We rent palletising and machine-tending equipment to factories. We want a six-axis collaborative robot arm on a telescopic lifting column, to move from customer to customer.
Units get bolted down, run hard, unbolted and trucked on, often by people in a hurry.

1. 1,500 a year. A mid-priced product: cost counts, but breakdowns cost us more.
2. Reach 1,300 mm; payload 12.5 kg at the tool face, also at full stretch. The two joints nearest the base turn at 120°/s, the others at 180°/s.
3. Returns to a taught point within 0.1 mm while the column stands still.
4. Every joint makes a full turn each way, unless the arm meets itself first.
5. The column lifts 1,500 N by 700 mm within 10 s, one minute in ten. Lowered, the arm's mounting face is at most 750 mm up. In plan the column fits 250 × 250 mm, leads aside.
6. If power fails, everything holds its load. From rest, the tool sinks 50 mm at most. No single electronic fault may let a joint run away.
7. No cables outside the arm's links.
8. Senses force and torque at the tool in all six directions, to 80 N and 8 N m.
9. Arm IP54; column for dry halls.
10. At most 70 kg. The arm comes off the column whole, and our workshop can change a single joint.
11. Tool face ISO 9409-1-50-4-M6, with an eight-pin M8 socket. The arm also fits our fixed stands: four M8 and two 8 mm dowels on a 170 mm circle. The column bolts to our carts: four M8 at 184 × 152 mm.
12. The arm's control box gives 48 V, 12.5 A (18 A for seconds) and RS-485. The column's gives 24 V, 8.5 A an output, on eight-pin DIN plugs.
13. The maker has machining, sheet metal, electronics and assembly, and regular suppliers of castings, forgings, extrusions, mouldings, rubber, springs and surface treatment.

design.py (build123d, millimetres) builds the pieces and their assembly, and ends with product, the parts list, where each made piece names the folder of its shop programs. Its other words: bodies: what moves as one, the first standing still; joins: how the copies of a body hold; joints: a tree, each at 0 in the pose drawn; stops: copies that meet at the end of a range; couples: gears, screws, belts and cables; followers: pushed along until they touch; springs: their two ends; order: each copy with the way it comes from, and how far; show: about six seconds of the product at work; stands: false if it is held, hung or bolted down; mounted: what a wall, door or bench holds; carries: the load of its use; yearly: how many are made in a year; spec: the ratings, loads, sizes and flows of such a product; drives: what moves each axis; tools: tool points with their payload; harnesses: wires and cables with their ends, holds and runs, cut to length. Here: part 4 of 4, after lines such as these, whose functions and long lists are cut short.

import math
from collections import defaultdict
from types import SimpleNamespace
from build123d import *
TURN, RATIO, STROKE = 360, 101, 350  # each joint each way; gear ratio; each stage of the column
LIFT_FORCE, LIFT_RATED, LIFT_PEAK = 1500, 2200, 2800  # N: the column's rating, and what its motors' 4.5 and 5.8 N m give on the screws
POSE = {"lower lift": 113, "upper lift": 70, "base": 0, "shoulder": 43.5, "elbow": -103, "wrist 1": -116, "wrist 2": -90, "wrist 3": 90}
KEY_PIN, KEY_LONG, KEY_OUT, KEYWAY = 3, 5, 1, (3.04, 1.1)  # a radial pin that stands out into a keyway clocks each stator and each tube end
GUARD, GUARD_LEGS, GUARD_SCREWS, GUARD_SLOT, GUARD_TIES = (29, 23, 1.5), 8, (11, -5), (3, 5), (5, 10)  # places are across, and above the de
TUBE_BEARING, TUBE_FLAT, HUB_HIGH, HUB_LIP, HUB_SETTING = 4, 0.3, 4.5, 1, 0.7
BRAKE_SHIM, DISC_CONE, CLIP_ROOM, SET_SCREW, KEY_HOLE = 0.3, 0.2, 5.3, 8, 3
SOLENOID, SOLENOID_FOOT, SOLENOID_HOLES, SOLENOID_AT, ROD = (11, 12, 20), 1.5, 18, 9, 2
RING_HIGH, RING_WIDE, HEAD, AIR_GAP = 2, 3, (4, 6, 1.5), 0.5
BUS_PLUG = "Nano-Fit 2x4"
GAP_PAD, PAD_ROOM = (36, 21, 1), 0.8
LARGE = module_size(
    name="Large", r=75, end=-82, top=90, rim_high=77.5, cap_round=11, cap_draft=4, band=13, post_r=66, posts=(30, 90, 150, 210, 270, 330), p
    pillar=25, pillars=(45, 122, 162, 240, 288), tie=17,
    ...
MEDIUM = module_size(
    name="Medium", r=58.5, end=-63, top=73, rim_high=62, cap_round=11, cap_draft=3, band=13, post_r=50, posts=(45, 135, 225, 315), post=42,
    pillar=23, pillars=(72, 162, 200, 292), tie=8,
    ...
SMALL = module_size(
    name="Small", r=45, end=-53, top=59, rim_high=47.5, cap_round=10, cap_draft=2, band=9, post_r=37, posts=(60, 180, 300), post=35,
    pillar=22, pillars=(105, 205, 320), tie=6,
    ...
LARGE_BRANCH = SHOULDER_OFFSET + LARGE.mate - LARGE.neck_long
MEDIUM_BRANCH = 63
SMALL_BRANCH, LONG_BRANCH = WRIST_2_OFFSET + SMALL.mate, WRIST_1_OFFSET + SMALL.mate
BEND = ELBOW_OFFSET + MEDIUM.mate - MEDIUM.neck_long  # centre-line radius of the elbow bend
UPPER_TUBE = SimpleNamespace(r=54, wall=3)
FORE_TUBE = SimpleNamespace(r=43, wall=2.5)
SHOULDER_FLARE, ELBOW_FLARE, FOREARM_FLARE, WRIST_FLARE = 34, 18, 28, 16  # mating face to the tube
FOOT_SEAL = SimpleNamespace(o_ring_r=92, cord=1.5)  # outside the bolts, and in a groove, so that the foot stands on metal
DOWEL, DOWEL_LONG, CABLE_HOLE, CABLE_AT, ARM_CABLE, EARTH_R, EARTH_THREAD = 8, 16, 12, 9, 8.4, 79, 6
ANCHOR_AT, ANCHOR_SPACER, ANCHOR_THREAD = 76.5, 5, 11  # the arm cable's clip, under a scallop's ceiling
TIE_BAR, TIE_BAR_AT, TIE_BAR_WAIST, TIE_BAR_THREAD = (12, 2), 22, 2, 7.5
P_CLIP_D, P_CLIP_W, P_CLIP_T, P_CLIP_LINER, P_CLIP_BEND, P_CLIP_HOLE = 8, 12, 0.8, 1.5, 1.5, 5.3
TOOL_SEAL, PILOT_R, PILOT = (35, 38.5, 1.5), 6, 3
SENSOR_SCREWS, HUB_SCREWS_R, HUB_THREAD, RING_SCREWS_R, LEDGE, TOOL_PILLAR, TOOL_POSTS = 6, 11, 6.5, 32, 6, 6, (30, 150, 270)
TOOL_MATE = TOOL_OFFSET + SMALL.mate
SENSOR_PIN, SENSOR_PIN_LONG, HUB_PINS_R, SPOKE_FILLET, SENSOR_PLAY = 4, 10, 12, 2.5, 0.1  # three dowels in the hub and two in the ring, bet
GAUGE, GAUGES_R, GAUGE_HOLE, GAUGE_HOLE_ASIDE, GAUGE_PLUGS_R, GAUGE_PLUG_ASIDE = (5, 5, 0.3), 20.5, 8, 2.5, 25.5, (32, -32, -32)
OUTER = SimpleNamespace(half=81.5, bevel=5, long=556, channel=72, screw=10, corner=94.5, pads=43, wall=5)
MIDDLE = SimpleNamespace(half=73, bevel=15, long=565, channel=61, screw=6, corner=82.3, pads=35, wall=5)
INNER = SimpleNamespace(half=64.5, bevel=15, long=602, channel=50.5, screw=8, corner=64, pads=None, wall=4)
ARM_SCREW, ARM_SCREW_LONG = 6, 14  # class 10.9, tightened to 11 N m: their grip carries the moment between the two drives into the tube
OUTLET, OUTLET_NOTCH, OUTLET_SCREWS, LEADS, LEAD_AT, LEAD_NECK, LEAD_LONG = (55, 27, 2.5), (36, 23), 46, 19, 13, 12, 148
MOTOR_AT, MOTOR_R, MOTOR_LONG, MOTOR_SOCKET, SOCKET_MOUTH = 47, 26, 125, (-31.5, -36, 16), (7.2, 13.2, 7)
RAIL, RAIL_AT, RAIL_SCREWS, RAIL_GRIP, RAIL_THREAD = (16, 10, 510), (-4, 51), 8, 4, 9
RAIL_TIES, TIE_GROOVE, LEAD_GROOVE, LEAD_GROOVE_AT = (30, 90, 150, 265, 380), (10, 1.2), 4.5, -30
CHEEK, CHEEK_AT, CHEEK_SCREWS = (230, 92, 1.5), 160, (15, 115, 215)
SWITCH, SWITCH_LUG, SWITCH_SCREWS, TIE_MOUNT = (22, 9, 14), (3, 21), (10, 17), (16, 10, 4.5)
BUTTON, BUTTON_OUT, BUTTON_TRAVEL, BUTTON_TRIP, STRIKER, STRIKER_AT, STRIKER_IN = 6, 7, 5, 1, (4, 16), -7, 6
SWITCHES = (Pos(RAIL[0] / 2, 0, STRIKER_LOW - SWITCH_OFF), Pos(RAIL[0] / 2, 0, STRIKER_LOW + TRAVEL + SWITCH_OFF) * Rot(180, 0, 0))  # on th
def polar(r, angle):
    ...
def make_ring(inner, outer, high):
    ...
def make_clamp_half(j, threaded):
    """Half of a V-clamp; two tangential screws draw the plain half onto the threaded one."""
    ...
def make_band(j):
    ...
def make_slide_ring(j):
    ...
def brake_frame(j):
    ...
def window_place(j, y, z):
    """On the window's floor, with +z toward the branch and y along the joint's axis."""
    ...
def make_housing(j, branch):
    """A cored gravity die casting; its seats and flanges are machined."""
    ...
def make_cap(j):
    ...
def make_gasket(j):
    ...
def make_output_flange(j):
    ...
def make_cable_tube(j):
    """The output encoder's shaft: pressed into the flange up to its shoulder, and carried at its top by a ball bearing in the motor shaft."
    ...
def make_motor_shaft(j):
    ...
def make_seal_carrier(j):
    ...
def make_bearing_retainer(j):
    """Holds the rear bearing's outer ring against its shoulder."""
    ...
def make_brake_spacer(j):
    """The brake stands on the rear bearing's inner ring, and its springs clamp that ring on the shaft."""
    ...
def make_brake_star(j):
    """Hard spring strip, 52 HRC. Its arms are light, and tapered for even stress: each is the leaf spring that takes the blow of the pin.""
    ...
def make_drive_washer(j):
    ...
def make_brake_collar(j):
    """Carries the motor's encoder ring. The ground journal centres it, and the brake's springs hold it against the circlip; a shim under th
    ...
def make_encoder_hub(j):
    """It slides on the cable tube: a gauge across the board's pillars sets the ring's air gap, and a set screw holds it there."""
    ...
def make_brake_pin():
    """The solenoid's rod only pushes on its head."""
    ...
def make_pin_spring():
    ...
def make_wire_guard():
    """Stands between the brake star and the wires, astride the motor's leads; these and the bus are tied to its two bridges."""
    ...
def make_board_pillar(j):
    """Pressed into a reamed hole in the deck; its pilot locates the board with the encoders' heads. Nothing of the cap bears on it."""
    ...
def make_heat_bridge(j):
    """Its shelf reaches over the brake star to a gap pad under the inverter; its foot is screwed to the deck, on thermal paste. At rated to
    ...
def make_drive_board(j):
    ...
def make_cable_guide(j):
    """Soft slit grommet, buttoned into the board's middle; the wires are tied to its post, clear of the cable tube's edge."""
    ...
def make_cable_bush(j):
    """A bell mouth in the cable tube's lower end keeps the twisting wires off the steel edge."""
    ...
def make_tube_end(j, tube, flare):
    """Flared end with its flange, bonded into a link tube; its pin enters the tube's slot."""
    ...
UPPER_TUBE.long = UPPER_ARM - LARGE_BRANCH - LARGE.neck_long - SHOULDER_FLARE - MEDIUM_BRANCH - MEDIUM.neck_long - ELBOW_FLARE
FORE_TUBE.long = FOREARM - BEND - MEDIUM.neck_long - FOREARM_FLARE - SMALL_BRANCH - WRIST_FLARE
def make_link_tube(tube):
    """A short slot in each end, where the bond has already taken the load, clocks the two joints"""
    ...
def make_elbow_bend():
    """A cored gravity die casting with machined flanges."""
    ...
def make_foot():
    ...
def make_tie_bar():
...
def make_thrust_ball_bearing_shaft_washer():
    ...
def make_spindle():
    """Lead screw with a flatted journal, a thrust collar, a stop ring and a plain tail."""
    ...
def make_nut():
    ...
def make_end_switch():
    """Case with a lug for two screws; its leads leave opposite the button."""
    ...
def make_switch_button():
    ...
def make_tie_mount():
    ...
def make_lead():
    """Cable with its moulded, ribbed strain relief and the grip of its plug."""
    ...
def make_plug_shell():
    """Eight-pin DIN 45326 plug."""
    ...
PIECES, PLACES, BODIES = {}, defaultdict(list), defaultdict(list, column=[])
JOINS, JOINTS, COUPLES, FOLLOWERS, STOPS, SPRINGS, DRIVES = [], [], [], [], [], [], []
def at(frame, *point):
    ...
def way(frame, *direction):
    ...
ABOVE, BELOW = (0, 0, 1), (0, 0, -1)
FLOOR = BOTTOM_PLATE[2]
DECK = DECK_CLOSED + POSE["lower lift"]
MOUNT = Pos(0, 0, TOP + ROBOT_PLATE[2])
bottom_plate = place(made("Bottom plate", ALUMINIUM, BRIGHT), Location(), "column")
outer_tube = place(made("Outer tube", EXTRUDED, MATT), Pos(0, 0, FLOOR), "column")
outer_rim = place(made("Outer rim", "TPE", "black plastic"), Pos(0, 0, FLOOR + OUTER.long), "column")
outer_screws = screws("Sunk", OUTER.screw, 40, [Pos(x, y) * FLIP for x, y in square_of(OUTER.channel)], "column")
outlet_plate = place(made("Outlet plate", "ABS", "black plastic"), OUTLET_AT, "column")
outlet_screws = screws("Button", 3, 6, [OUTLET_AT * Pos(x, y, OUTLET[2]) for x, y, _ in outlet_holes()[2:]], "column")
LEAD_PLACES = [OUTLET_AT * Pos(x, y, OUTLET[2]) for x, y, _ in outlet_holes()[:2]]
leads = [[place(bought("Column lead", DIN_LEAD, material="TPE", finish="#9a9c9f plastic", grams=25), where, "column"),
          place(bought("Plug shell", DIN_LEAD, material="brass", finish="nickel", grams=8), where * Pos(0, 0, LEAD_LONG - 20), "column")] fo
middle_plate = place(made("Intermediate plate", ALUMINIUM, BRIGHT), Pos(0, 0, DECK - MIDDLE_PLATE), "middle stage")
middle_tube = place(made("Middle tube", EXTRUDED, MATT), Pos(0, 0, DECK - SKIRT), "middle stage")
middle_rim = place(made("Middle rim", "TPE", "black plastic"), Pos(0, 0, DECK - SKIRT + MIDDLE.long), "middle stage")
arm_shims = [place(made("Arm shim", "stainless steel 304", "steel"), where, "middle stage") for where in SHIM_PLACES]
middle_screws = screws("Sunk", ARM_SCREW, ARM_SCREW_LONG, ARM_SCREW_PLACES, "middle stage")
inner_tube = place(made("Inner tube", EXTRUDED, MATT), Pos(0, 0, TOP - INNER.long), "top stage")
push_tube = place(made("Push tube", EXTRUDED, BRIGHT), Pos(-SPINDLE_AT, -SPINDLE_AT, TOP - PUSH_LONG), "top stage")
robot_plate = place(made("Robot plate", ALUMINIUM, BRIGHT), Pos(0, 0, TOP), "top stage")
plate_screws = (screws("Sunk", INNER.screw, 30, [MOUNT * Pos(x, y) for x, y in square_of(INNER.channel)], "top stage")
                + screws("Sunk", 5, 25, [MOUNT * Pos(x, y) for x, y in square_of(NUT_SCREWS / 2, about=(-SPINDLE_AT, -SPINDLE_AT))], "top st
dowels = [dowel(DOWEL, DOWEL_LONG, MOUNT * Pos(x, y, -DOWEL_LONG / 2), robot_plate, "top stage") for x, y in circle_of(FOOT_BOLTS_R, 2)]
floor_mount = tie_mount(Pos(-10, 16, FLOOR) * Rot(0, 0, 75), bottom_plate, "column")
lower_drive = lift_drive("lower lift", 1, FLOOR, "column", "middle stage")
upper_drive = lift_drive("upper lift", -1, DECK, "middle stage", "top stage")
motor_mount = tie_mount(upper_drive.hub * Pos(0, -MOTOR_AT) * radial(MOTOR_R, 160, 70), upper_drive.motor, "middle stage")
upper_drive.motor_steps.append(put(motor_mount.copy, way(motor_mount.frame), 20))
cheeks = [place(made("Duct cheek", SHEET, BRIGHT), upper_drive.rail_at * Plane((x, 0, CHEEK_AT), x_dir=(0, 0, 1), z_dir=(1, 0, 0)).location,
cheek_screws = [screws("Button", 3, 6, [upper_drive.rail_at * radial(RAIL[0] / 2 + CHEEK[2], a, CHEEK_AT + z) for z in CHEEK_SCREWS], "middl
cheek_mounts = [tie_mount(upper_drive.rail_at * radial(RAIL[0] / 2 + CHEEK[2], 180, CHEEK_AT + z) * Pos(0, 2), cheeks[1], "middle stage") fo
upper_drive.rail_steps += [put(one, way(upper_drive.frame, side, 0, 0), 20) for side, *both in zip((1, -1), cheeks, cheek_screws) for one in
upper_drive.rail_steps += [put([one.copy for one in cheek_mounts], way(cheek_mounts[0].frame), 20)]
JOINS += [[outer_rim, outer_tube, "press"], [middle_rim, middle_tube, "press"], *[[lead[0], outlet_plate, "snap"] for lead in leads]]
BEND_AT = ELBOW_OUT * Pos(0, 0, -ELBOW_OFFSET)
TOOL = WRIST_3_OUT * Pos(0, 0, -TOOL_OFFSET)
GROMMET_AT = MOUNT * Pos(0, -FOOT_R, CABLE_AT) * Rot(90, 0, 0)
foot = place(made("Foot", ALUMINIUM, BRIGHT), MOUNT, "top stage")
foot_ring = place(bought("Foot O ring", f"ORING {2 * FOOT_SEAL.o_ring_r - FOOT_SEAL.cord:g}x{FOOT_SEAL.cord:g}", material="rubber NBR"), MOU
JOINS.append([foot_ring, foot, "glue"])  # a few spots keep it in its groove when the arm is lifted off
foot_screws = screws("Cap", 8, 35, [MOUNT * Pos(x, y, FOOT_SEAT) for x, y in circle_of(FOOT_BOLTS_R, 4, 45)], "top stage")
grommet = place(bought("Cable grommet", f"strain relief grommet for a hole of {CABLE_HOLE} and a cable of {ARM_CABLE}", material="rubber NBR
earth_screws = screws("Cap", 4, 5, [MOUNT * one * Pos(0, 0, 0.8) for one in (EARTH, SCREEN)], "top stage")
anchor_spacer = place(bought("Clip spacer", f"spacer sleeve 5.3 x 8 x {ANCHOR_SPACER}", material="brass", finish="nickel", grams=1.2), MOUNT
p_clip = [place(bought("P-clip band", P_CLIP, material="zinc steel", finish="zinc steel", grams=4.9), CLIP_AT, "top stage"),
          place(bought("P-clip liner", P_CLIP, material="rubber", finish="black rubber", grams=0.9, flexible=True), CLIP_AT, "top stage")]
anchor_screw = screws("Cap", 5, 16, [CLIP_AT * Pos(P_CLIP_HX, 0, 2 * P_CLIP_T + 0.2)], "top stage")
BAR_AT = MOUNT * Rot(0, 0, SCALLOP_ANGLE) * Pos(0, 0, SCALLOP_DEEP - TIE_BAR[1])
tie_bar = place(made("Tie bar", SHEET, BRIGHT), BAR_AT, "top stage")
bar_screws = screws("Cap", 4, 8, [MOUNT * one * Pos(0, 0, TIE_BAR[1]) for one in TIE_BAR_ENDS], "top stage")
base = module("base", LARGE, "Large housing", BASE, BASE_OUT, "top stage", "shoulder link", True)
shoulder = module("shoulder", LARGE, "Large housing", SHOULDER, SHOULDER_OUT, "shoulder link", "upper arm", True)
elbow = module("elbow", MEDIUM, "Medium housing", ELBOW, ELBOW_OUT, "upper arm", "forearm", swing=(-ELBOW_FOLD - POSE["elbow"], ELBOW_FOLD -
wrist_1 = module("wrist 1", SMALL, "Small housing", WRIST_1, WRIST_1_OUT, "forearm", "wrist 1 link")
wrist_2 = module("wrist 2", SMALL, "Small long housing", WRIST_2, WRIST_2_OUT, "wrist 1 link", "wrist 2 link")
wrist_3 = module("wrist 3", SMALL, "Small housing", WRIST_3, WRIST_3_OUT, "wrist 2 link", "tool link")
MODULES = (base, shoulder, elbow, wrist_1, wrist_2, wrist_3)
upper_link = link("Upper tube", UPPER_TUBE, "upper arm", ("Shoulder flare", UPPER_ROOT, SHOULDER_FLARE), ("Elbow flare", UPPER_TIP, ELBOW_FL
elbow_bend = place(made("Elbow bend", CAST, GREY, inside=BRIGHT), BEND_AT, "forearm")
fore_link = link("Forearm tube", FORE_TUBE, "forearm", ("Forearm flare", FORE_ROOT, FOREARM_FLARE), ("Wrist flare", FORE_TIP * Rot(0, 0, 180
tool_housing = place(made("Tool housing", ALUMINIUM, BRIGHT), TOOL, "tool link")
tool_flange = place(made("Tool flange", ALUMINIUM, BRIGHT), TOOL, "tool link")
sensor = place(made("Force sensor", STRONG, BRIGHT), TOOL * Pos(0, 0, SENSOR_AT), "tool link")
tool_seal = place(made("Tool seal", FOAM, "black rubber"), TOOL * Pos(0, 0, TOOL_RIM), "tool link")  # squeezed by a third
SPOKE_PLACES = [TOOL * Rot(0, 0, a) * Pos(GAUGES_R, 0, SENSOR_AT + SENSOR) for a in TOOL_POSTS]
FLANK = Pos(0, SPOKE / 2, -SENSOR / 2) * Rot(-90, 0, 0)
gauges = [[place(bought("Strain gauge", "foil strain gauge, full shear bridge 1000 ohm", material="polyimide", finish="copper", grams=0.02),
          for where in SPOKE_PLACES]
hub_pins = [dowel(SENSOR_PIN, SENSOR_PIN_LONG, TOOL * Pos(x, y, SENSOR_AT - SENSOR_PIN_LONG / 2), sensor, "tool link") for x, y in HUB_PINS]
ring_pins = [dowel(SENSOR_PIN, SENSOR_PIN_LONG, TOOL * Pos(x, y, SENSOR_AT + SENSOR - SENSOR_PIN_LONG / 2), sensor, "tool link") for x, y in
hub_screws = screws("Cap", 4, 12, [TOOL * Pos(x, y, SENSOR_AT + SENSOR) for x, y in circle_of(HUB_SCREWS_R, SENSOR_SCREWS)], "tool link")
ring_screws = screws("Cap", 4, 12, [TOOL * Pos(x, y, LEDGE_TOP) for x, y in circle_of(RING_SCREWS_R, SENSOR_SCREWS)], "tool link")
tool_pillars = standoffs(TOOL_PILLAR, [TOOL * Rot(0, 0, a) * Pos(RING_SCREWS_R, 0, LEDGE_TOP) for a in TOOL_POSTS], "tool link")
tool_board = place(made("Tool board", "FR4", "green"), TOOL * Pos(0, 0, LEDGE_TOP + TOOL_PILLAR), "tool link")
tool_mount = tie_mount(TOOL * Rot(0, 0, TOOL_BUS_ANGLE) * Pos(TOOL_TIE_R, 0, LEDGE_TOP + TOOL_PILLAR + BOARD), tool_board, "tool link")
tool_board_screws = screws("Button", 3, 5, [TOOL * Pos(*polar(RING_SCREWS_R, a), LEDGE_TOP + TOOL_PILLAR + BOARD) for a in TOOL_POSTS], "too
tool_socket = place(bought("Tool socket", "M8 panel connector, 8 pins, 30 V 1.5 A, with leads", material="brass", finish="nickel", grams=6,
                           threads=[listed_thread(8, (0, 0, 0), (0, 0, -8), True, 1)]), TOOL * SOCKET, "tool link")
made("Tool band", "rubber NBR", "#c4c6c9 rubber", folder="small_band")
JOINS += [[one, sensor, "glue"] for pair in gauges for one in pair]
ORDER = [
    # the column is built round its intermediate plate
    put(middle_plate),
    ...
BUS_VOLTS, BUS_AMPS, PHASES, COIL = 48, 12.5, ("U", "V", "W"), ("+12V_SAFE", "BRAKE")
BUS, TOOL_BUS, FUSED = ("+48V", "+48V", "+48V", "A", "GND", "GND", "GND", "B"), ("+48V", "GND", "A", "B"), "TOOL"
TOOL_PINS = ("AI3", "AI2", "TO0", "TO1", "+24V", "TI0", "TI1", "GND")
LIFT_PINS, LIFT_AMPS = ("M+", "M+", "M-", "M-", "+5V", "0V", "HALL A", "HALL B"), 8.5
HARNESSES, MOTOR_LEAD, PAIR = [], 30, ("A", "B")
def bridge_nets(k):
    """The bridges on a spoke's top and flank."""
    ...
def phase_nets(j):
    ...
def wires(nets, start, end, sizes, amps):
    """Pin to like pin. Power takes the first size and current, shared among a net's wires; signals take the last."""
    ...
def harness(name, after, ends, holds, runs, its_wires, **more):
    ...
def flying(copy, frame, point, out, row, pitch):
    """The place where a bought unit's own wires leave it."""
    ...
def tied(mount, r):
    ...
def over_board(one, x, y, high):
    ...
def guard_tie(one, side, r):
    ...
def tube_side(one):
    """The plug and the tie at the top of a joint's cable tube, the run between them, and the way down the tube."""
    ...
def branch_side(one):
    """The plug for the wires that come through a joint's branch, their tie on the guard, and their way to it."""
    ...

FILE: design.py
def inline(frame, point, out, kind, mates, body):
    return {"by": kind, "mates": mates, "body": body, "at": at(frame, *point), "out": way(frame, *out), "row": way(frame, out[1], -out[0], 0)}


def joint_leads(one):
    j, post = one.j, one.frame * brake_frame(one.j)
    notch = [over_board(one, j.window_x + 4, y, high) for y, high in ((-7, -1), (-13, 5))] if j.clamped else []
    harness(f"{one.axis} motor", one.posts[-1],
            {"motor": flying(one.windings, one.frame, (j.stator_r - 3.5, 0, j.stack_top + j.coil), (0.7, 0, 0.7), (0, 1, 0), 2), "board": {"board": one.board, "ref": "J3"}},
            {"guard": guard_tie(one, -1, 1.8 + j.amps / 16)}, [{"via": ["motor", MOTOR_LEAD, at(one.frame * window_place(j, -1, j.deck - GUARD_LEGS), 0, 0, 2), "guard", j.free["motor"], *notch, "board"], "cover": "twisted"}],
            wires(phase_nets(j), "motor", "board", [f"AWG{j.phase_awg} PTFE"], [j.amps]))
    (x, y, _), (u, v) = j.plugs["J4"], polar(j.pin_r - 3.5, j.brake_angle)
    harness(f"{one.axis} brake", one.posts[-1], {"coil": flying(one.solenoid, post, (-3.5, 0, j.deck + SOLENOID_AT + SOLENOID[2]), (0, 0, 1), (0, 1, 0), 1.2), "board": {"board": one.board, "ref": "J4"}}, {},
            [["coil", j.free["brake"], over_board(one, (x + u) / 2, (y + v) / 2, 13), "board"]], wires(COIL, "coil", "board", ["AWG26 PTFE"], [0.25]))


def bus_link(through, beside, long, sizes):
    """The bus from one joint's board down its cable tube, and through its neighbour's branch; it is tied on both sides of the joint."""
    (start, tie, run, down), (end, guard, up) = tube_side(through), branch_side(beside)
    later = max(through, beside, key=MODULES.index)
    harness(f"{through.axis} to {beside.axis}", f"@{later.axis} joint", {"from": start, "to": end}, {"guide": tie, "guard": guard},
                [run, ["guide", long, *down, *up[::-1], "guard", beside.j.free["branch"], "to"]], wires(BUS, "from", "to", sizes, [BUS_AMPS, 0.05]))


def lift_harness(name, drive, lead, lead_at, holds, runs):
    """A lead ends in a plug behind the outlet plate. From there one loom goes to the motor's socket; the end switches' own wires are crimped into its two housings."""
    sizes, amps, pair = [HEAVY[0], FINE[0]], [LIFT_AMPS, 0.02], Pos(at(lead_at, 0, 0, -36))
    harness(f"{name} lead", "@outlet", {"lead": flying(lead, lead_at, (0, 0, -OUTLET[2] - 8), (0, 0, -1), (1, 0, 0), 0.8),
                                        "plug": {**inline(pair, (0, 0, 0), (-1, 0, 0), "Micro-Fit 2x4", f"{name}.plug", "column"), "fitted_in_place": True, "keyed": "by its colour"}},
            {}, [["lead", 19, "plug"]], wires(LIFT_PINS, "lead", "plug", sizes, amps))
    ends = {"plug": {**inline(pair, (0, 0, 0), (1, 0, 0), "Micro-Fit 2x4", f"{name} lead.plug", "column"), "keyed": "by its colour"},
            "motor": {"on": drive.motor, "by": "Micro-Fit 2x4", "at": at(drive.hub, *MOTOR_SOCKET), "out": [0, 0, 1], "row": [0, 1, 0]},
            **{key: flying(copy, drive.rail_at * where, (6, 0, -SWITCH[2]), (0, 0, -1), (1, 0, 0), 1.4) for key, copy, where in zip(("low", "high"), drive.switches, SWITCHES)}}
    loom = wires(LIFT_PINS, "plug", "motor", sizes, amps)
    switched = [[net, *both, *wire] for k, (net, a, b, *wire) in enumerate(loom[:4]) for key in ["high" if net == "M+" else "low"] for both in ((a, f"{key}.{k % 2 + 1}"), (f"{key}.{k % 2 + 3}", b))]
    harness(name, "@outlet", ends, holds, runs, switched + loom[4:])


def through_rail(drive, k):
    """The way of an end switch's leads through their groove."""
    return [at(drive.rail_at, side * (RAIL[0] / 2 + 1), (RAIL[1] - LEAD_GROOVE) / 2, switch_holes([LEAD_GROOVE_AT])[k].position.Z) for side in (-1, 1)]


def rail_tie(drive, x, y, z):
    return {"tie": drive.rail, "at": at(drive.rail_at, x, y, z), "along": [0, 0, 1]}


HEAVY, LIGHT, FINE = ([f"AWG{gauge} PTFE flex", "twisted pair AWG26 PTFE flex"] for gauge in (20, 22, 26))
for joint in MODULES:
    joint_leads(joint)
# The arm's 6 m cable is drawn only as far as the foot's grommet
# A clip grips its jacket, its earth core is the slackest, and it ends in a plug in the foot. Its data pair has a screen of its own; both screens end on a screw beside the clip.
cores = wires(BUS, "strip", "plug", ["0.5 mm2 flex", "0.14 mm2 flex"], [BUS_AMPS, 0.05])
cores += [["PE", "strip.9", "earth.1", "0.5 mm2 flex green-yellow", 0], ["SCREEN", "strip.10", "screen.1", "0.5 mm2 flex grey", 0]]
harness("arm cable", earth_screws[-1],
        {"box": {"by": "open", "body": "top stage", "at": at(GROMMET_AT, 0, 0, 4), "out": way(GROMMET_AT, 0, 0, -1)},
         "strip": {"by": "strip", "body": "top stage", "at": at(MOUNT, 0, -62, CABLE_AT), "along": [0, 1, 0]},
         "plug": inline(MOUNT, (28, -35, CABLE_AT), (-1, 0, 0), BUS_PLUG, "foot to base.to", "top stage"),
         **{key: {"on": screw, "by": "ring M4", "at": at(MOUNT * where), "out": [lean, 1, 0], "row": [0, 0, -1]}
            for key, screw, where, lean in zip(("earth", "screen"), earth_screws, (EARTH, SCREEN), (-0.2, 0.3))}},
        {"grommet": {"by": grommet, "at": at(GROMMET_AT, 0, 0, -5), "along": [0, 1, 0]}, "clip": {"by": p_clip[1], "at": at(MOUNT, 0, -ANCHOR_AT, CABLE_AT), "along": [0, 1, 0]}},
        [["box", 9, "grommet", 13.5, "clip", 14.5, "strip"], ["strip", 80, at(MOUNT, 12, -35, 32), "earth"], ["strip", 45, "screen"], {"via": ["strip", 40, "plug"], "cover": "twisted"}], cores,
        cables=[{"kind": "7x0.5 screened robot cable with a screened twisted pair 2x0.14 and drain wire", "d": ARM_CABLE, "from": "box", "to": "strip",
                 "cores": [[net, str(k + 1), str(k + 1), wire.split()[-1] + " 0.14 mm2" * (net in PAIR), amps] for k, (net, _, _, wire, amps) in enumerate(cores)]}])
base_plug, base_tie, base_run, base_tube = tube_side(base)
harness("foot to base", earth_screws[-1], {"from": {**base_plug, "after": "@base joint"}, "to": inline(MOUNT, (28, -35, CABLE_AT), (1, 0, 0), BUS_PLUG, "arm cable.plug", "top stage")},
            {"guide": {**base_tie, "after": "@base joint"}, "bar": {"tie": tie_bar, "at": at(BAR_AT, TIE_BAR_AT, 0, TIE_BAR[1] + 2.4), "along": way(BAR_AT, 1, 0, 0)}},
            [base_run, ["guide", 245, *base_tube, "bar", 80, at(MOUNT, 55, -10, CABLE_AT), "to"]], wires(BUS, "from", "to", HEAVY, [BUS_AMPS, 0.05]))
bus_link(shoulder, base, 225, HEAVY)
(shoulder_plug, shoulder_tie, shoulder_way), (elbow_plug, elbow_tie, elbow_way) = branch_side(shoulder), branch_side(elbow)
harness("shoulder to elbow", "@elbow flare", {"from": {**shoulder_plug, "after": "@upper link"}, "to": {**elbow_plug, "after": "@elbow joint"}},
            {"shoulder": {**shoulder_tie, "after": "@upper link"}, "root": tied(upper_link.mounts[0], 2.4), "tip": tied(upper_link.mounts[1], 2.4)},
            [{"via": ["from", LARGE.free["branch"], "shoulder", 125, *shoulder_way, "root", 405, "tip", 143, *elbow_way[::-1], elbow_tie["at"], "to"], "cover": "twisted"}],
            wires(BUS, "from", "to", HEAVY, [BUS_AMPS, 0.05]))
(fore_plug, fore_tie, fore_run, elbow_tube), (wrist_plug, wrist_tie, wrist_way) = tube_side(elbow), branch_side(wrist_1)
harness("elbow to wrist 1", "@wrist flare", {"from": {**fore_plug, "after": "@fore link"}, "to": {**wrist_plug, "after": "@wrist 1 joint"}},
            {"guide": {**fore_tie, "after": "@fore link"}, "root": tied(fore_link.mounts[0], 2.4), "tip": tied(fore_link.mounts[1], 2.4)},
            [fore_run, ["guide", 290, *elbow_tube, at(BEND_AT, 0.3 * BEND, 0, 0.3 * BEND), "root"], {"via": ["root", 400, "tip"], "cover": "braid"}, ["tip", 115, *wrist_way[::-1], wrist_tie["at"], "to"]],
            wires(BUS, "from", "to", LIGHT, [BUS_AMPS, 0.05]))
bus_link(wrist_1, wrist_2, 170, LIGHT)
bus_link(wrist_2, wrist_3, 155, LIGHT)
harness("wrist 3 to tool", tool_socket, {"from": {"board": wrist_3.board, "ref": "J5", "fitted_in_place": True, "after": "@tool end"}, "to": {"board": tool_board, "ref": "J1"}},
            {"guide": {**tube_side(wrist_3)[1], "after": "@tool end"}, "board": tied(tool_mount, 1.2)},
            [["from", 60, over_board(wrist_3, -5, 14, 14), "guide", 137, "board", 24, "to"]], wires((f"{FUSED}>+48V", *TOOL_BUS[1:]), "from", "to", FINE, [0.4, 0.05]))
harness("tool socket", tool_socket, {"socket": flying(tool_socket, TOOL * SOCKET, (0, 0, -8), (0, 0, -1), (0, 1, 0), 0.8), "board": {"board": tool_board, "ref": "J2", "fitted_in_place": True}}, {},
        [["socket", 21, "board"]], wires(TOOL_PINS, "socket", "board", ["AWG28 PTFE"], [0.6]))

for k, ((top, flank), where, angle) in enumerate(zip(gauges, SPOKE_PLACES, TOOL_POSTS)):
    over = at(TOOL, *polar(GAUGES_R, angle + GAUGE_PLUG_ASIDE[k] / 2), TOOL_MATE - 5)
    harness(f"spoke {k + 1}", tool_board_screws[-1],
            {"top": flying(top, where, (0, 0, GAUGE[2]), (0, 0, 1), (1, 0, 0), 0.8), "flank": flying(flank, where * FLANK, (0, -1, GAUGE[2]), (0, -0.9, 0.45), (1, 0, 0), 0.8),
             "board": {"board": tool_board, "ref": f"J{k + 3}", "keyed": "by its length", "fitted_in_place": True}}, {"fork": {"at": at(where, 0, GAUGE_HOLE_ASIDE, 7.5), "along": way(where)}},
            [["top", 8.5, "fork"], ["flank", 11.5, "fork"], ["fork", 30 + 2 * k, over, "board"]],
            [[net, f"{('top', 'flank')[n // 4]}.{n % 4 + 1}", *rest] for n, (net, _, *rest) in enumerate(wires(bridge_nets(k), "", "board", ["AWG32 PTFE"], [0.01]))])
SIDE, FRONT = -RAIL[0] / 2 - 1.8, -RAIL[1] / 2 - 3.4  # where wires lie on a rail
lift_harness("lower lift", lower_drive, leads[1][0], LEAD_PLACES[1],
             {"fork": {"at": [-27, 9, FLOOR + 30], "along": [0, 0, 1]}, **{f"tie {k}": rail_tie(lower_drive, SIDE, 0, z + 3) for k, z in enumerate(RAIL_TIES[1:])}},
             [["plug", 25, "fork"], ["fork", 50, [-15, -2, FLOOR + 44], "motor"], ["fork", 95, [-28, 35, FLOOR + 36], *through_rail(lower_drive, 0), "low"],
              ["fork", 100, [-34, 30, FLOOR + 42], [-30, 51, FLOOR + 56], "tie 0", 60, "tie 1", 115, "tie 2", 115, "tie 3", 102, *through_rail(lower_drive, 1), "high"]])
# the upper stage's wires rise on the lower rail, and roll in a U between the duct's cheeks
lift_harness("upper lift", upper_drive, leads[0][0], LEAD_PLACES[0],
             {"floor": tied(floor_mount, 3.2), **{f"rise {k}": rail_tie(lower_drive, 4, FRONT, z) for k, z in enumerate(RAIL_TIES[:1] + RAIL_TIES[2:])}, "moving": rail_tie(upper_drive, 1, FRONT, CHEEK_AT - 8),
              "fork": {"at": at(upper_drive.rail_at, 1, FRONT, CHEEK_AT - 28), "along": [0, 0, 1]}, "side": rail_tie(upper_drive, SIDE, 0, RAIL_TIES[1]),
              "can": tied(motor_mount, 2.6), **{f"cheek {k}": tied(mount, 1.8) for k, mount in enumerate(cheek_mounts)}},
             [{"via": ["plug", 45, "floor", 42, "rise 0", 120, "rise 1", 115, "rise 2", 115, "rise 3", 345, [2, 0, 517], "moving", 20, "fork"], "cover": "braid"},
              ["fork", 90, [5, -17, DECK + 102], "can", 46, "motor"], ["fork", 55, [16, -42, DECK + 108], "side", 110, *through_rail(upper_drive, 0), "low"],
              ["fork", 130, [14, -40, DECK + 120], [20, -46, DECK + 150], "cheek 0", 130, "cheek 1", 128, *through_rail(upper_drive, 1), "high"]])


def copies(name, piece):
    return [where * piece for where in PLACES[name]]


if __name__ == "__main__":
    assembly = Compound(children=[
        *copies("Bottom plate", make_bottom_plate()),  # Bottom plate
        *copies("Intermediate plate", make_intermediate_plate()),  # Intermediate plate
        *copies("Robot plate", make_robot_plate()),  # Robot plate
        *copies("Outer tube", make_column_tube(OUTER)),  # Outer tube
        *copies("Middle tube", make_column_tube(MIDDLE)),  # Middle tube
        *copies("Inner tube", make_column_tube(INNER)),  # Inner tube
        *copies("Outer rim", make_rim(OUTER, MIDDLE)),  # Outer rim
        *copies("Middle rim", make_rim(MIDDLE, INNER)),  # Middle rim
        *copies("Slider", make_slider()),  # Slider
        *copies("Outlet plate", make_outlet_plate()),  # Outlet plate
        *copies("Column lead", make_lead()),  # Column lead
        *copies("Plug shell", make_plug_shell()),  # Plug shell
        *copies("Gear motor", make_gear_motor()),  # Gear motor
        *copies("Output wheel", make_output_wheel()),  # Output wheel
        *copies("Thrust bearing seat", make_thrust_ball_bearing_housing_washer()),  # Thrust bearing seat
        *copies("Thrust bearing balls", make_thrust_ball_bearing_balls()),  # Thrust bearing balls
        *copies("Thrust bearing washer", make_thrust_ball_bearing_shaft_washer()),  # Thrust bearing washer
        *copies("Lead screw", make_spindle()),  # Lead screw
        *copies("Lead screw nut", make_nut()),  # Lead screw nut
        *copies("Push tube", make_push_tube()),  # Push tube
        *copies("Switch rail", make_switch_rail()),  # Switch rail
        *copies("End switch", make_end_switch()),  # End switch
        *copies("End switch button", make_switch_button()),  # End switch button
        *copies("Lower rail steady", make_rail_steady(False)),  # Lower rail steady
        *copies("Upper rail steady", make_rail_steady(True)),  # Upper rail steady
        *copies("Shoulder screw", make_shoulder_screw()),  # Shoulder screw
        *copies("Dowel 4x16", make_dowel(*STRIKER)),  # Dowel 4x16
        *copies("Arm shim", make_arm_shim()),  # Arm shim
        *copies("Duct cheek", make_duct_cheek()),  # Duct cheek
        *copies("Slider shim", make_slider_shim()),  # Slider shim
        *copies("Dowel 8x16", make_dowel(DOWEL, DOWEL_LONG)),  # Dowel 8x16
        *copies("Dowel 4x10", make_dowel(SENSOR_PIN, SENSOR_PIN_LONG)),  # Dowel 4x10
        *copies("Dowel 3x5", make_dowel(KEY_PIN, KEY_LONG)),  # Dowel 3x5
        *copies("Clip spacer", make_ring(P_CLIP_HOLE / 2, 4, ANCHOR_SPACER)),  # Clip spacer
        *copies("P-clip band", make_p_clip_band()),  # P-clip band
        *copies("P-clip liner", make_p_clip_liner()),  # P-clip liner
        *copies("Foot", make_foot()),  # Foot
        *copies("Foot O ring", make_o_ring(FOOT_SEAL)),  # Foot O ring
        *copies("Tie bar", make_tie_bar()),  # Tie bar
        *copies("Cable grommet", make_grommet()),  # Cable grommet
        *copies("Large housing", make_housing(LARGE, LARGE_BRANCH)),  # Large housing
        *copies("Medium housing", make_housing(MEDIUM, MEDIUM_BRANCH)),  # Medium housing
        *copies("Small housing", make_housing(SMALL, SMALL_BRANCH)),  # Small housing
        *copies("Small long housing", make_housing(SMALL, LONG_BRANCH)),  # Small long housing
        *copies("Upper tube", make_link_tube(UPPER_TUBE)),  # Upper tube
        *copies("Shoulder flare", make_tube_end(LARGE, UPPER_TUBE, SHOULDER_FLARE)),  # Shoulder flare
        *copies("Elbow flare", make_tube_end(MEDIUM, UPPER_TUBE, ELBOW_FLARE)),  # Elbow flare
        *copies("Elbow bend", make_elbow_bend()),  # Elbow bend
        *copies("Forearm tube", make_link_tube(FORE_TUBE)),  # Forearm tube
        *copies("Forearm flare", make_tube_end(MEDIUM, FORE_TUBE, FOREARM_FLARE)),  # Forearm flare
        *copies("Wrist flare", make_tube_end(SMALL, FORE_TUBE, WRIST_FLARE)),  # Wrist flare
        *copies("Tool housing", make_tool_housing()),  # Tool housing
        *copies("Tool flange", make_tool_flange()),  # Tool flange
        *copies("Force sensor", make_force_sensor()),  # Force sensor
        *copies("Tool seal", make_ring(*TOOL_SEAL)),  # Tool seal
        *copies("Strain gauge", make_block(*GAUGE)),  # Strain gauge
        *copies("Tool board", make_tool_board()),  # Tool board
        *copies("Tool socket", make_tool_socket()),  # Tool socket
        *copies("Tool band", make_band(SMALL)),  # Tool band
        *copies("Large cap", make_cap(LARGE)),  # Large cap
        *copies("Large gasket", make_gasket(LARGE)),  # Large gasket
        *copies("Large band", make_band(LARGE)),  # Large band
        *copies("Large slide ring", make_slide_ring(LARGE)),  # Large slide ring
        *copies("Large plain clamp", make_clamp_half(LARGE, False)),  # Large plain clamp
        *copies("Large threaded clamp", make_clamp_half(LARGE, True)),  # Large threaded clamp
        *copies("Large output flange", make_output_flange(LARGE)),  # Large output flange
        *copies("Large cable tube", make_cable_tube(LARGE)),  # Large cable tube
        *copies("Large flexspline", make_flexspline(LARGE)),  # Large flexspline
        *copies("Large circular spline", make_circular_spline(LARGE)),  # Large circular spline
        *copies("Large wave generator", make_wave_generator(LARGE)),  # Large wave generator
        *copies("Large main bearing outer", make_main_bearing_outer(LARGE)),  # Large main bearing outer
        *copies("Large main bearing inner", make_main_bearing_inner(LARGE)),  # Large main bearing inner
        *copies("Large O ring", make_o_ring(LARGE)),  # Large O ring
        *copies("Large stator", make_stator(LARGE)),  # Large stator
        *copies("Large windings", make_windings(LARGE)),  # Large windings
        *copies("Large rotor", make_rotor(LARGE)),  # Large rotor
        *copies("Large motor shaft", make_motor_shaft(LARGE)),  # Large motor shaft
        *copies("Large bearing inner", make_bearing_inner(LARGE.journal_r)),  # Large bearing inner
        *copies("Large bearing outer", make_bearing_outer(LARGE.journal_r, LARGE.bearing_r)),  # Large bearing outer
        *copies("Large bearing retainer", make_bearing_retainer(LARGE)),  # Large bearing retainer
        *copies("Large tube bearing inner", make_bearing_inner(LARGE.tube_seat_r, 0.9, TUBE_BEARING)),  # Large tube bearing inner
        *copies("Large tube bearing outer", make_bearing_outer(LARGE.tube_seat_r, LARGE.tube_bearing_r, 0.9, TUBE_BEARING)),  # Large tube bearing outer
        *copies("Large brake spacer", make_brake_spacer(LARGE)),  # Large brake spacer
        *copies("Large brake shim", make_ring(LARGE.journal_r + 0.05, LARGE.shim_r, BRAKE_SHIM)),  # Large brake shim
        *copies("Large preload spring", make_preload_spring(LARGE)),  # Large preload spring
        *copies("Large seal carrier", make_seal_carrier(LARGE)),  # Large seal carrier
        *copies("Large lip seal", make_lip_seal(LARGE)),  # Large lip seal
        *copies("Large circlip", make_circlip(LARGE)),  # Large circlip
        *copies("Large drive washer", make_drive_washer(LARGE)),  # Large drive washer
        *copies("Large friction ring", make_friction_ring(LARGE)),  # Large friction ring
        *copies("Large brake star", make_brake_star(LARGE)),  # Large brake star
        *copies("Large brake spring", make_disc_spring(LARGE)),  # Large brake spring
        *copies("Large brake collar", make_brake_collar(LARGE)),  # Large brake collar
        *copies("Large motor encoder ring", make_encoder_ring(LARGE.motor_ring_r)),  # Large motor encoder ring
        *copies("Large encoder hub", make_encoder_hub(LARGE)),  # Large encoder hub
        *copies("Large output encoder ring", make_encoder_ring(LARGE.out_ring_r)),  # Large output encoder ring
        *copies("Large drive board", make_drive_board(LARGE)),  # Large drive board
        *copies("Large board pillar", make_board_pillar(LARGE)),  # Large board pillar
        *copies("Large heat bridge", make_heat_bridge(LARGE)),  # Large heat bridge
        *copies("Large cable bush", make_cable_bush(LARGE)),  # Large cable bush
        *copies("Large cable guide", make_cable_guide(LARGE)),  # Large cable guide
        *copies("Medium cap", make_cap(MEDIUM)),  # Medium cap
        *copies("Medium gasket", make_gasket(MEDIUM)),  # Medium gasket
        *copies("Medium band", make_band(MEDIUM)),  # Medium band
        *copies("Medium slide ring", make_slide_ring(MEDIUM)),  # Medium slide ring
        *copies("Medium plain clamp", make_clamp_half(MEDIUM, False)),  # Medium plain clamp
        *copies("Medium threaded clamp", make_clamp_half(MEDIUM, True)),  # Medium threaded clamp
        *copies("Medium output flange", make_output_flange(MEDIUM)),  # Medium output flange
        *copies("Medium cable tube", make_cable_tube(MEDIUM)),  # Medium cable tube
        *copies("Medium flexspline", make_flexspline(MEDIUM)),  # Medium flexspline
        *copies("Medium circular spline", make_circular_spline(MEDIUM)),  # Medium circular spline
        *copies("Medium wave generator", make_wave_generator(MEDIUM)),  # Medium wave generator
        *copies("Medium main bearing outer", make_main_bearing_outer(MEDIUM)),  # Medium main bearing outer
        *copies("Medium main bearing inner", make_main_bearing_inner(MEDIUM)),  # Medium main bearing inner
        *copies("Medium O ring", make_o_ring(MEDIUM)),  # Medium O ring
        *copies("Medium stator", make_stator(MEDIUM)),  # Medium stator
        *copies("Medium windings", make_windings(MEDIUM)),  # Medium windings
        *copies("Medium rotor", make_rotor(MEDIUM)),  # Medium rotor
        *copies("Medium motor shaft", make_motor_shaft(MEDIUM)),  # Medium motor shaft
        *copies("Medium bearing inner", make_bearing_inner(MEDIUM.journal_r)),  # Medium bearing inner
        *copies("Medium bearing outer", make_bearing_outer(MEDIUM.journal_r, MEDIUM.bearing_r)),  # Medium bearing outer
        *copies("Medium bearing retainer", make_bearing_retainer(MEDIUM)),  # Medium bearing retainer
        *copies("Medium tube bearing inner", make_bearing_inner(MEDIUM.tube_seat_r, 0.9, TUBE_BEARING)),  # Medium tube bearing inner
        *copies("Medium tube bearing outer", make_bearing_outer(MEDIUM.tube_seat_r, MEDIUM.tube_bearing_r, 0.9, TUBE_BEARING)),  # Medium tube bearing outer
        *copies("Medium brake spacer", make_brake_spacer(MEDIUM)),  # Medium brake spacer
        *copies("Medium brake shim", make_ring(MEDIUM.journal_r + 0.05, MEDIUM.shim_r, BRAKE_SHIM)),  # Medium brake shim
        *copies("Medium preload spring", make_preload_spring(MEDIUM)),  # Medium preload spring
        *copies("Medium seal carrier", make_seal_carrier(MEDIUM)),  # Medium seal carrier
        *copies("Medium lip seal", make_lip_seal(MEDIUM)),  # Medium lip seal
        *copies("Medium circlip", make_circlip(MEDIUM)),  # Medium circlip
        *copies("Medium drive washer", make_drive_washer(MEDIUM)),  # Medium drive washer
        *copies("Medium friction ring", make_friction_ring(MEDIUM)),  # Medium friction ring
        *copies("Medium brake star", make_brake_star(MEDIUM)),  # Medium brake star
        *copies("Medium brake spring", make_disc_spring(MEDIUM)),  # Medium brake spring
        *copies("Medium brake collar", make_brake_collar(MEDIUM)),  # Medium brake collar
        *copies("Medium motor encoder ring", make_encoder_ring(MEDIUM.motor_ring_r)),  # Medium motor encoder ring
        *copies("Medium encoder hub", make_encoder_hub(MEDIUM)),  # Medium encoder hub
        *copies("Medium output encoder ring", make_encoder_ring(MEDIUM.out_ring_r)),  # Medium output encoder ring
        *copies("Medium drive board", make_drive_board(MEDIUM)),  # Medium drive board
        *copies("Medium board pillar", make_board_pillar(MEDIUM)),  # Medium board pillar
        *copies("Medium heat bridge", make_heat_bridge(MEDIUM)),  # Medium heat bridge
        *copies("Medium cable bush", make_cable_bush(MEDIUM)),  # Medium cable bush
        *copies("Medium cable guide", make_cable_guide(MEDIUM)),  # Medium cable guide
        *copies("Small cap", make_cap(SMALL)),  # Small cap
        *copies("Small gasket", make_gasket(SMALL)),  # Small gasket
        *copies("Small band", make_band(SMALL)),  # Small band
        *copies("Small slide ring", make_slide_ring(SMALL)),  # Small slide ring
        *copies("Small output flange", make_output_flange(SMALL)),  # Small output flange
        *copies("Small cable tube", make_cable_tube(SMALL)),  # Small cable tube
        *copies("Small flexspline", make_flexspline(SMALL)),  # Small flexspline
        *copies("Small circular spline", make_circular_spline(SMALL)),  # Small circular spline
        *copies("Small wave generator", make_wave_generator(SMALL)),  # Small wave generator
        *copies("Small main bearing outer", make_main_bearing_outer(SMALL)),  # Small main bearing outer
        *copies("Small main bearing inner", make_main_bearing_inner(SMALL)),  # Small main bearing inner
        *copies("Small O ring", make_o_ring(SMALL)),  # Small O ring
        *copies("Small stator", make_stator(SMALL)),  # Small stator
        *copies("Small windings", make_windings(SMALL)),  # Small windings
        *copies("Small rotor", make_rotor(SMALL)),  # Small rotor
        *copies("Small motor shaft", make_motor_shaft(SMALL)),  # Small motor shaft
        *copies("Small bearing inner", make_bearing_inner(SMALL.journal_r)),  # Small bearing inner
        *copies("Small bearing outer", make_bearing_outer(SMALL.journal_r, SMALL.bearing_r)),  # Small bearing outer
        *copies("Small bearing retainer", make_bearing_retainer(SMALL)),  # Small bearing retainer
        *copies("Small tube bearing inner", make_bearing_inner(SMALL.tube_seat_r, 0.9, TUBE_BEARING)),  # Small tube bearing inner
        *copies("Small tube bearing outer", make_bearing_outer(SMALL.tube_seat_r, SMALL.tube_bearing_r, 0.9, TUBE_BEARING)),  # Small tube bearing outer
        *copies("Small brake spacer", make_brake_spacer(SMALL)),  # Small brake spacer
        *copies("Small brake shim", make_ring(SMALL.journal_r + 0.05, SMALL.shim_r, BRAKE_SHIM)),  # Small brake shim
        *copies("Small preload spring", make_preload_spring(SMALL)),  # Small preload spring
        *copies("Small seal carrier", make_seal_carrier(SMALL)),  # Small seal carrier
        *copies("Small lip seal", make_lip_seal(SMALL)),  # Small lip seal
        *copies("Small circlip", make_circlip(SMALL)),  # Small circlip
        *copies("Small drive washer", make_drive_washer(SMALL)),  # Small drive washer
        *copies("Small friction ring", make_friction_ring(SMALL)),  # Small friction ring
        *copies("Small brake star", make_brake_star(SMALL)),  # Small brake star
        *copies("Small brake spring", make_disc_spring(SMALL)),  # Small brake spring
        *copies("Small brake collar", make_brake_collar(SMALL)),  # Small brake collar
        *copies("Small motor encoder ring", make_encoder_ring(SMALL.motor_ring_r)),  # Small motor encoder ring
        *copies("Small encoder hub", make_encoder_hub(SMALL)),  # Small encoder hub
        *copies("Small output encoder ring", make_encoder_ring(SMALL.out_ring_r)),  # Small output encoder ring
        *copies("Small drive board", make_drive_board(SMALL)),  # Small drive board
        *copies("Small board pillar", make_board_pillar(SMALL)),  # Small board pillar
        *copies("Small cable bush", make_cable_bush(SMALL)),  # Small cable bush
        *copies("Small cable guide", make_cable_guide(SMALL)),  # Small cable guide
        *copies("Brake pin", make_brake_pin()),  # Brake pin
        *copies("Pin spring", make_pin_spring()),  # Pin spring
        *copies("Brake solenoid", make_solenoid()),  # Brake solenoid
        *copies("Solenoid plunger", make_plunger()),  # Solenoid plunger
        *copies("Spacer sleeve", make_ring(1.6, 2.5, SOLENOID_AT)),  # Spacer sleeve
        *copies("Encoder head", make_block(*HEAD)),  # Encoder head
        *copies("Gap pad", make_block(*GAP_PAD)),  # Gap pad
        *copies("Wire guard", make_wire_guard()),  # Wire guard
        *copies("Button screw M3x5", make_button_screw(5)),  # Button screw M3x5
        *copies("Button screw M3x6", make_button_screw(6)),  # Button screw M3x6
        *copies("Button screw M3x8", make_button_screw(8)),  # Button screw M3x8
        *copies("Cap screw M3x12", make_cap_screw(3, 12)),  # Cap screw M3x12
        *copies("Cap screw M3x16", make_cap_screw(3, 16)),  # Cap screw M3x16
        *copies("Cap screw M3x25", make_cap_screw(3, 25)),  # Cap screw M3x25
        *copies("Cap screw M4x5", make_cap_screw(4, 5)),  # Cap screw M4x5
        *copies("Cap screw M4x8", make_cap_screw(4, 8)),  # Cap screw M4x8
        *copies("Cap screw M4x12", make_cap_screw(4, 12)),  # Cap screw M4x12
        *copies("Cap screw M4x14", make_cap_screw(4, 14)),  # Cap screw M4x14
        *copies("Cap screw M4x20", make_cap_screw(4, 20)),  # Cap screw M4x20
        *copies("Cap screw M4x30", make_cap_screw(4, 30)),  # Cap screw M4x30
        *copies("Cap screw M5x16", make_cap_screw(5, 16)),  # Cap screw M5x16
        *copies("Cap screw M5x35", make_cap_screw(5, 35)),  # Cap screw M5x35
        *copies("Cap screw M8x35", make_cap_screw(8, 35)),  # Cap screw M8x35
        *copies("Set screw M3x8", make_set_screw(SET_SCREW)),  # Set screw M3x8
        *copies("Standoff 6", make_standoff(6)),  # Standoff 6
        *copies("Standoff 35", make_standoff(SMALL.post)),  # Standoff 35
        *copies("Standoff 42", make_standoff(MEDIUM.post)),  # Standoff 42
        *copies("Standoff 52", make_standoff(LARGE.post)),  # Standoff 52
        *copies("Sunk screw M3x10", make_sunk_screw(3, 10)),  # Sunk screw M3x10
        *copies("Sunk screw M5x25", make_sunk_screw(5, 25)),  # Sunk screw M5x25
        *copies("Sunk screw M6x14", make_sunk_screw(ARM_SCREW, ARM_SCREW_LONG)),  # Sunk screw M6x14
        *copies("Sunk screw M8x30", make_sunk_screw(8, 30)),  # Sunk screw M8x30
        *copies("Sunk screw M10x40", make_sunk_screw(10, 40)),  # Sunk screw M10x40
        *copies("Tie mount", make_tie_mount()),  # Tie mount
    ])

PAYLOAD = 12.5

def tool_down(lift, swing, lean, fold, twist, tilt=0):
    level = POSE["shoulder"] + lean + POSE["elbow"] + fold - POSE["wrist 1"] - 90
    return {"lower lift": lift, "upper lift": lift, "base": swing, "shoulder": lean, "elbow": fold, "wrist 1": level, "wrist 2": tilt, "wrist 3": twist}


product = {
    "name": "Six-axis collaborative arm on a telescopic lifting column",
    "yearly": 1500,
    "pieces": PIECES, "bodies": dict(BODIES), "joins": JOINS, "joints": JOINTS, "couples": COUPLES, "followers": FOLLOWERS, "stops": STOPS, "springs": SPRINGS, "drives": DRIVES,
    "tools": [{"on": tool_flange, "at": at(TOOL), "payload_kg": PAYLOAD}], "carries": [{"on": [tool_flange], "newtons": round(9.81 * PAYLOAD)}],
    "harnesses": HARNESSES,
    "order": ORDER,
    "stands": False, "mounted": [bottom_plate],
    "show": [{"move": tool_down(-65, 20, -105, 28, 45), "seconds": 2},
             {"move": tool_down(40, 70, -45, 0, 0, tilt=40), "seconds": 1.5},
             {"move": tool_down(230, 180, -75, 40, -135), "seconds": 2},
             {"move": dict.fromkeys(POSE, 0), "seconds": 2}],
    "spec": {"grams": 33300 + 21000,
             "volts": BUS_VOLTS, "watts": 350, "ip": 54,
             "work": [{"drive": axis, "by": "motor", "out": axis, "travel": STROKE, "newtons": LIFT_FORCE, "rated": LIFT_PEAK} for axis in ("lower lift", "upper lift")],
             "loads": [{"joint": one.axis, "newton_metres": one.j.peak} for one in MODULES] + [{"on": robot_plate, "newtons": LIFT_FORCE, "way": list(BELOW)}],
             "mates": [[tool_flange, "PCD 50"], [foot, "PCD 170"]]},
}
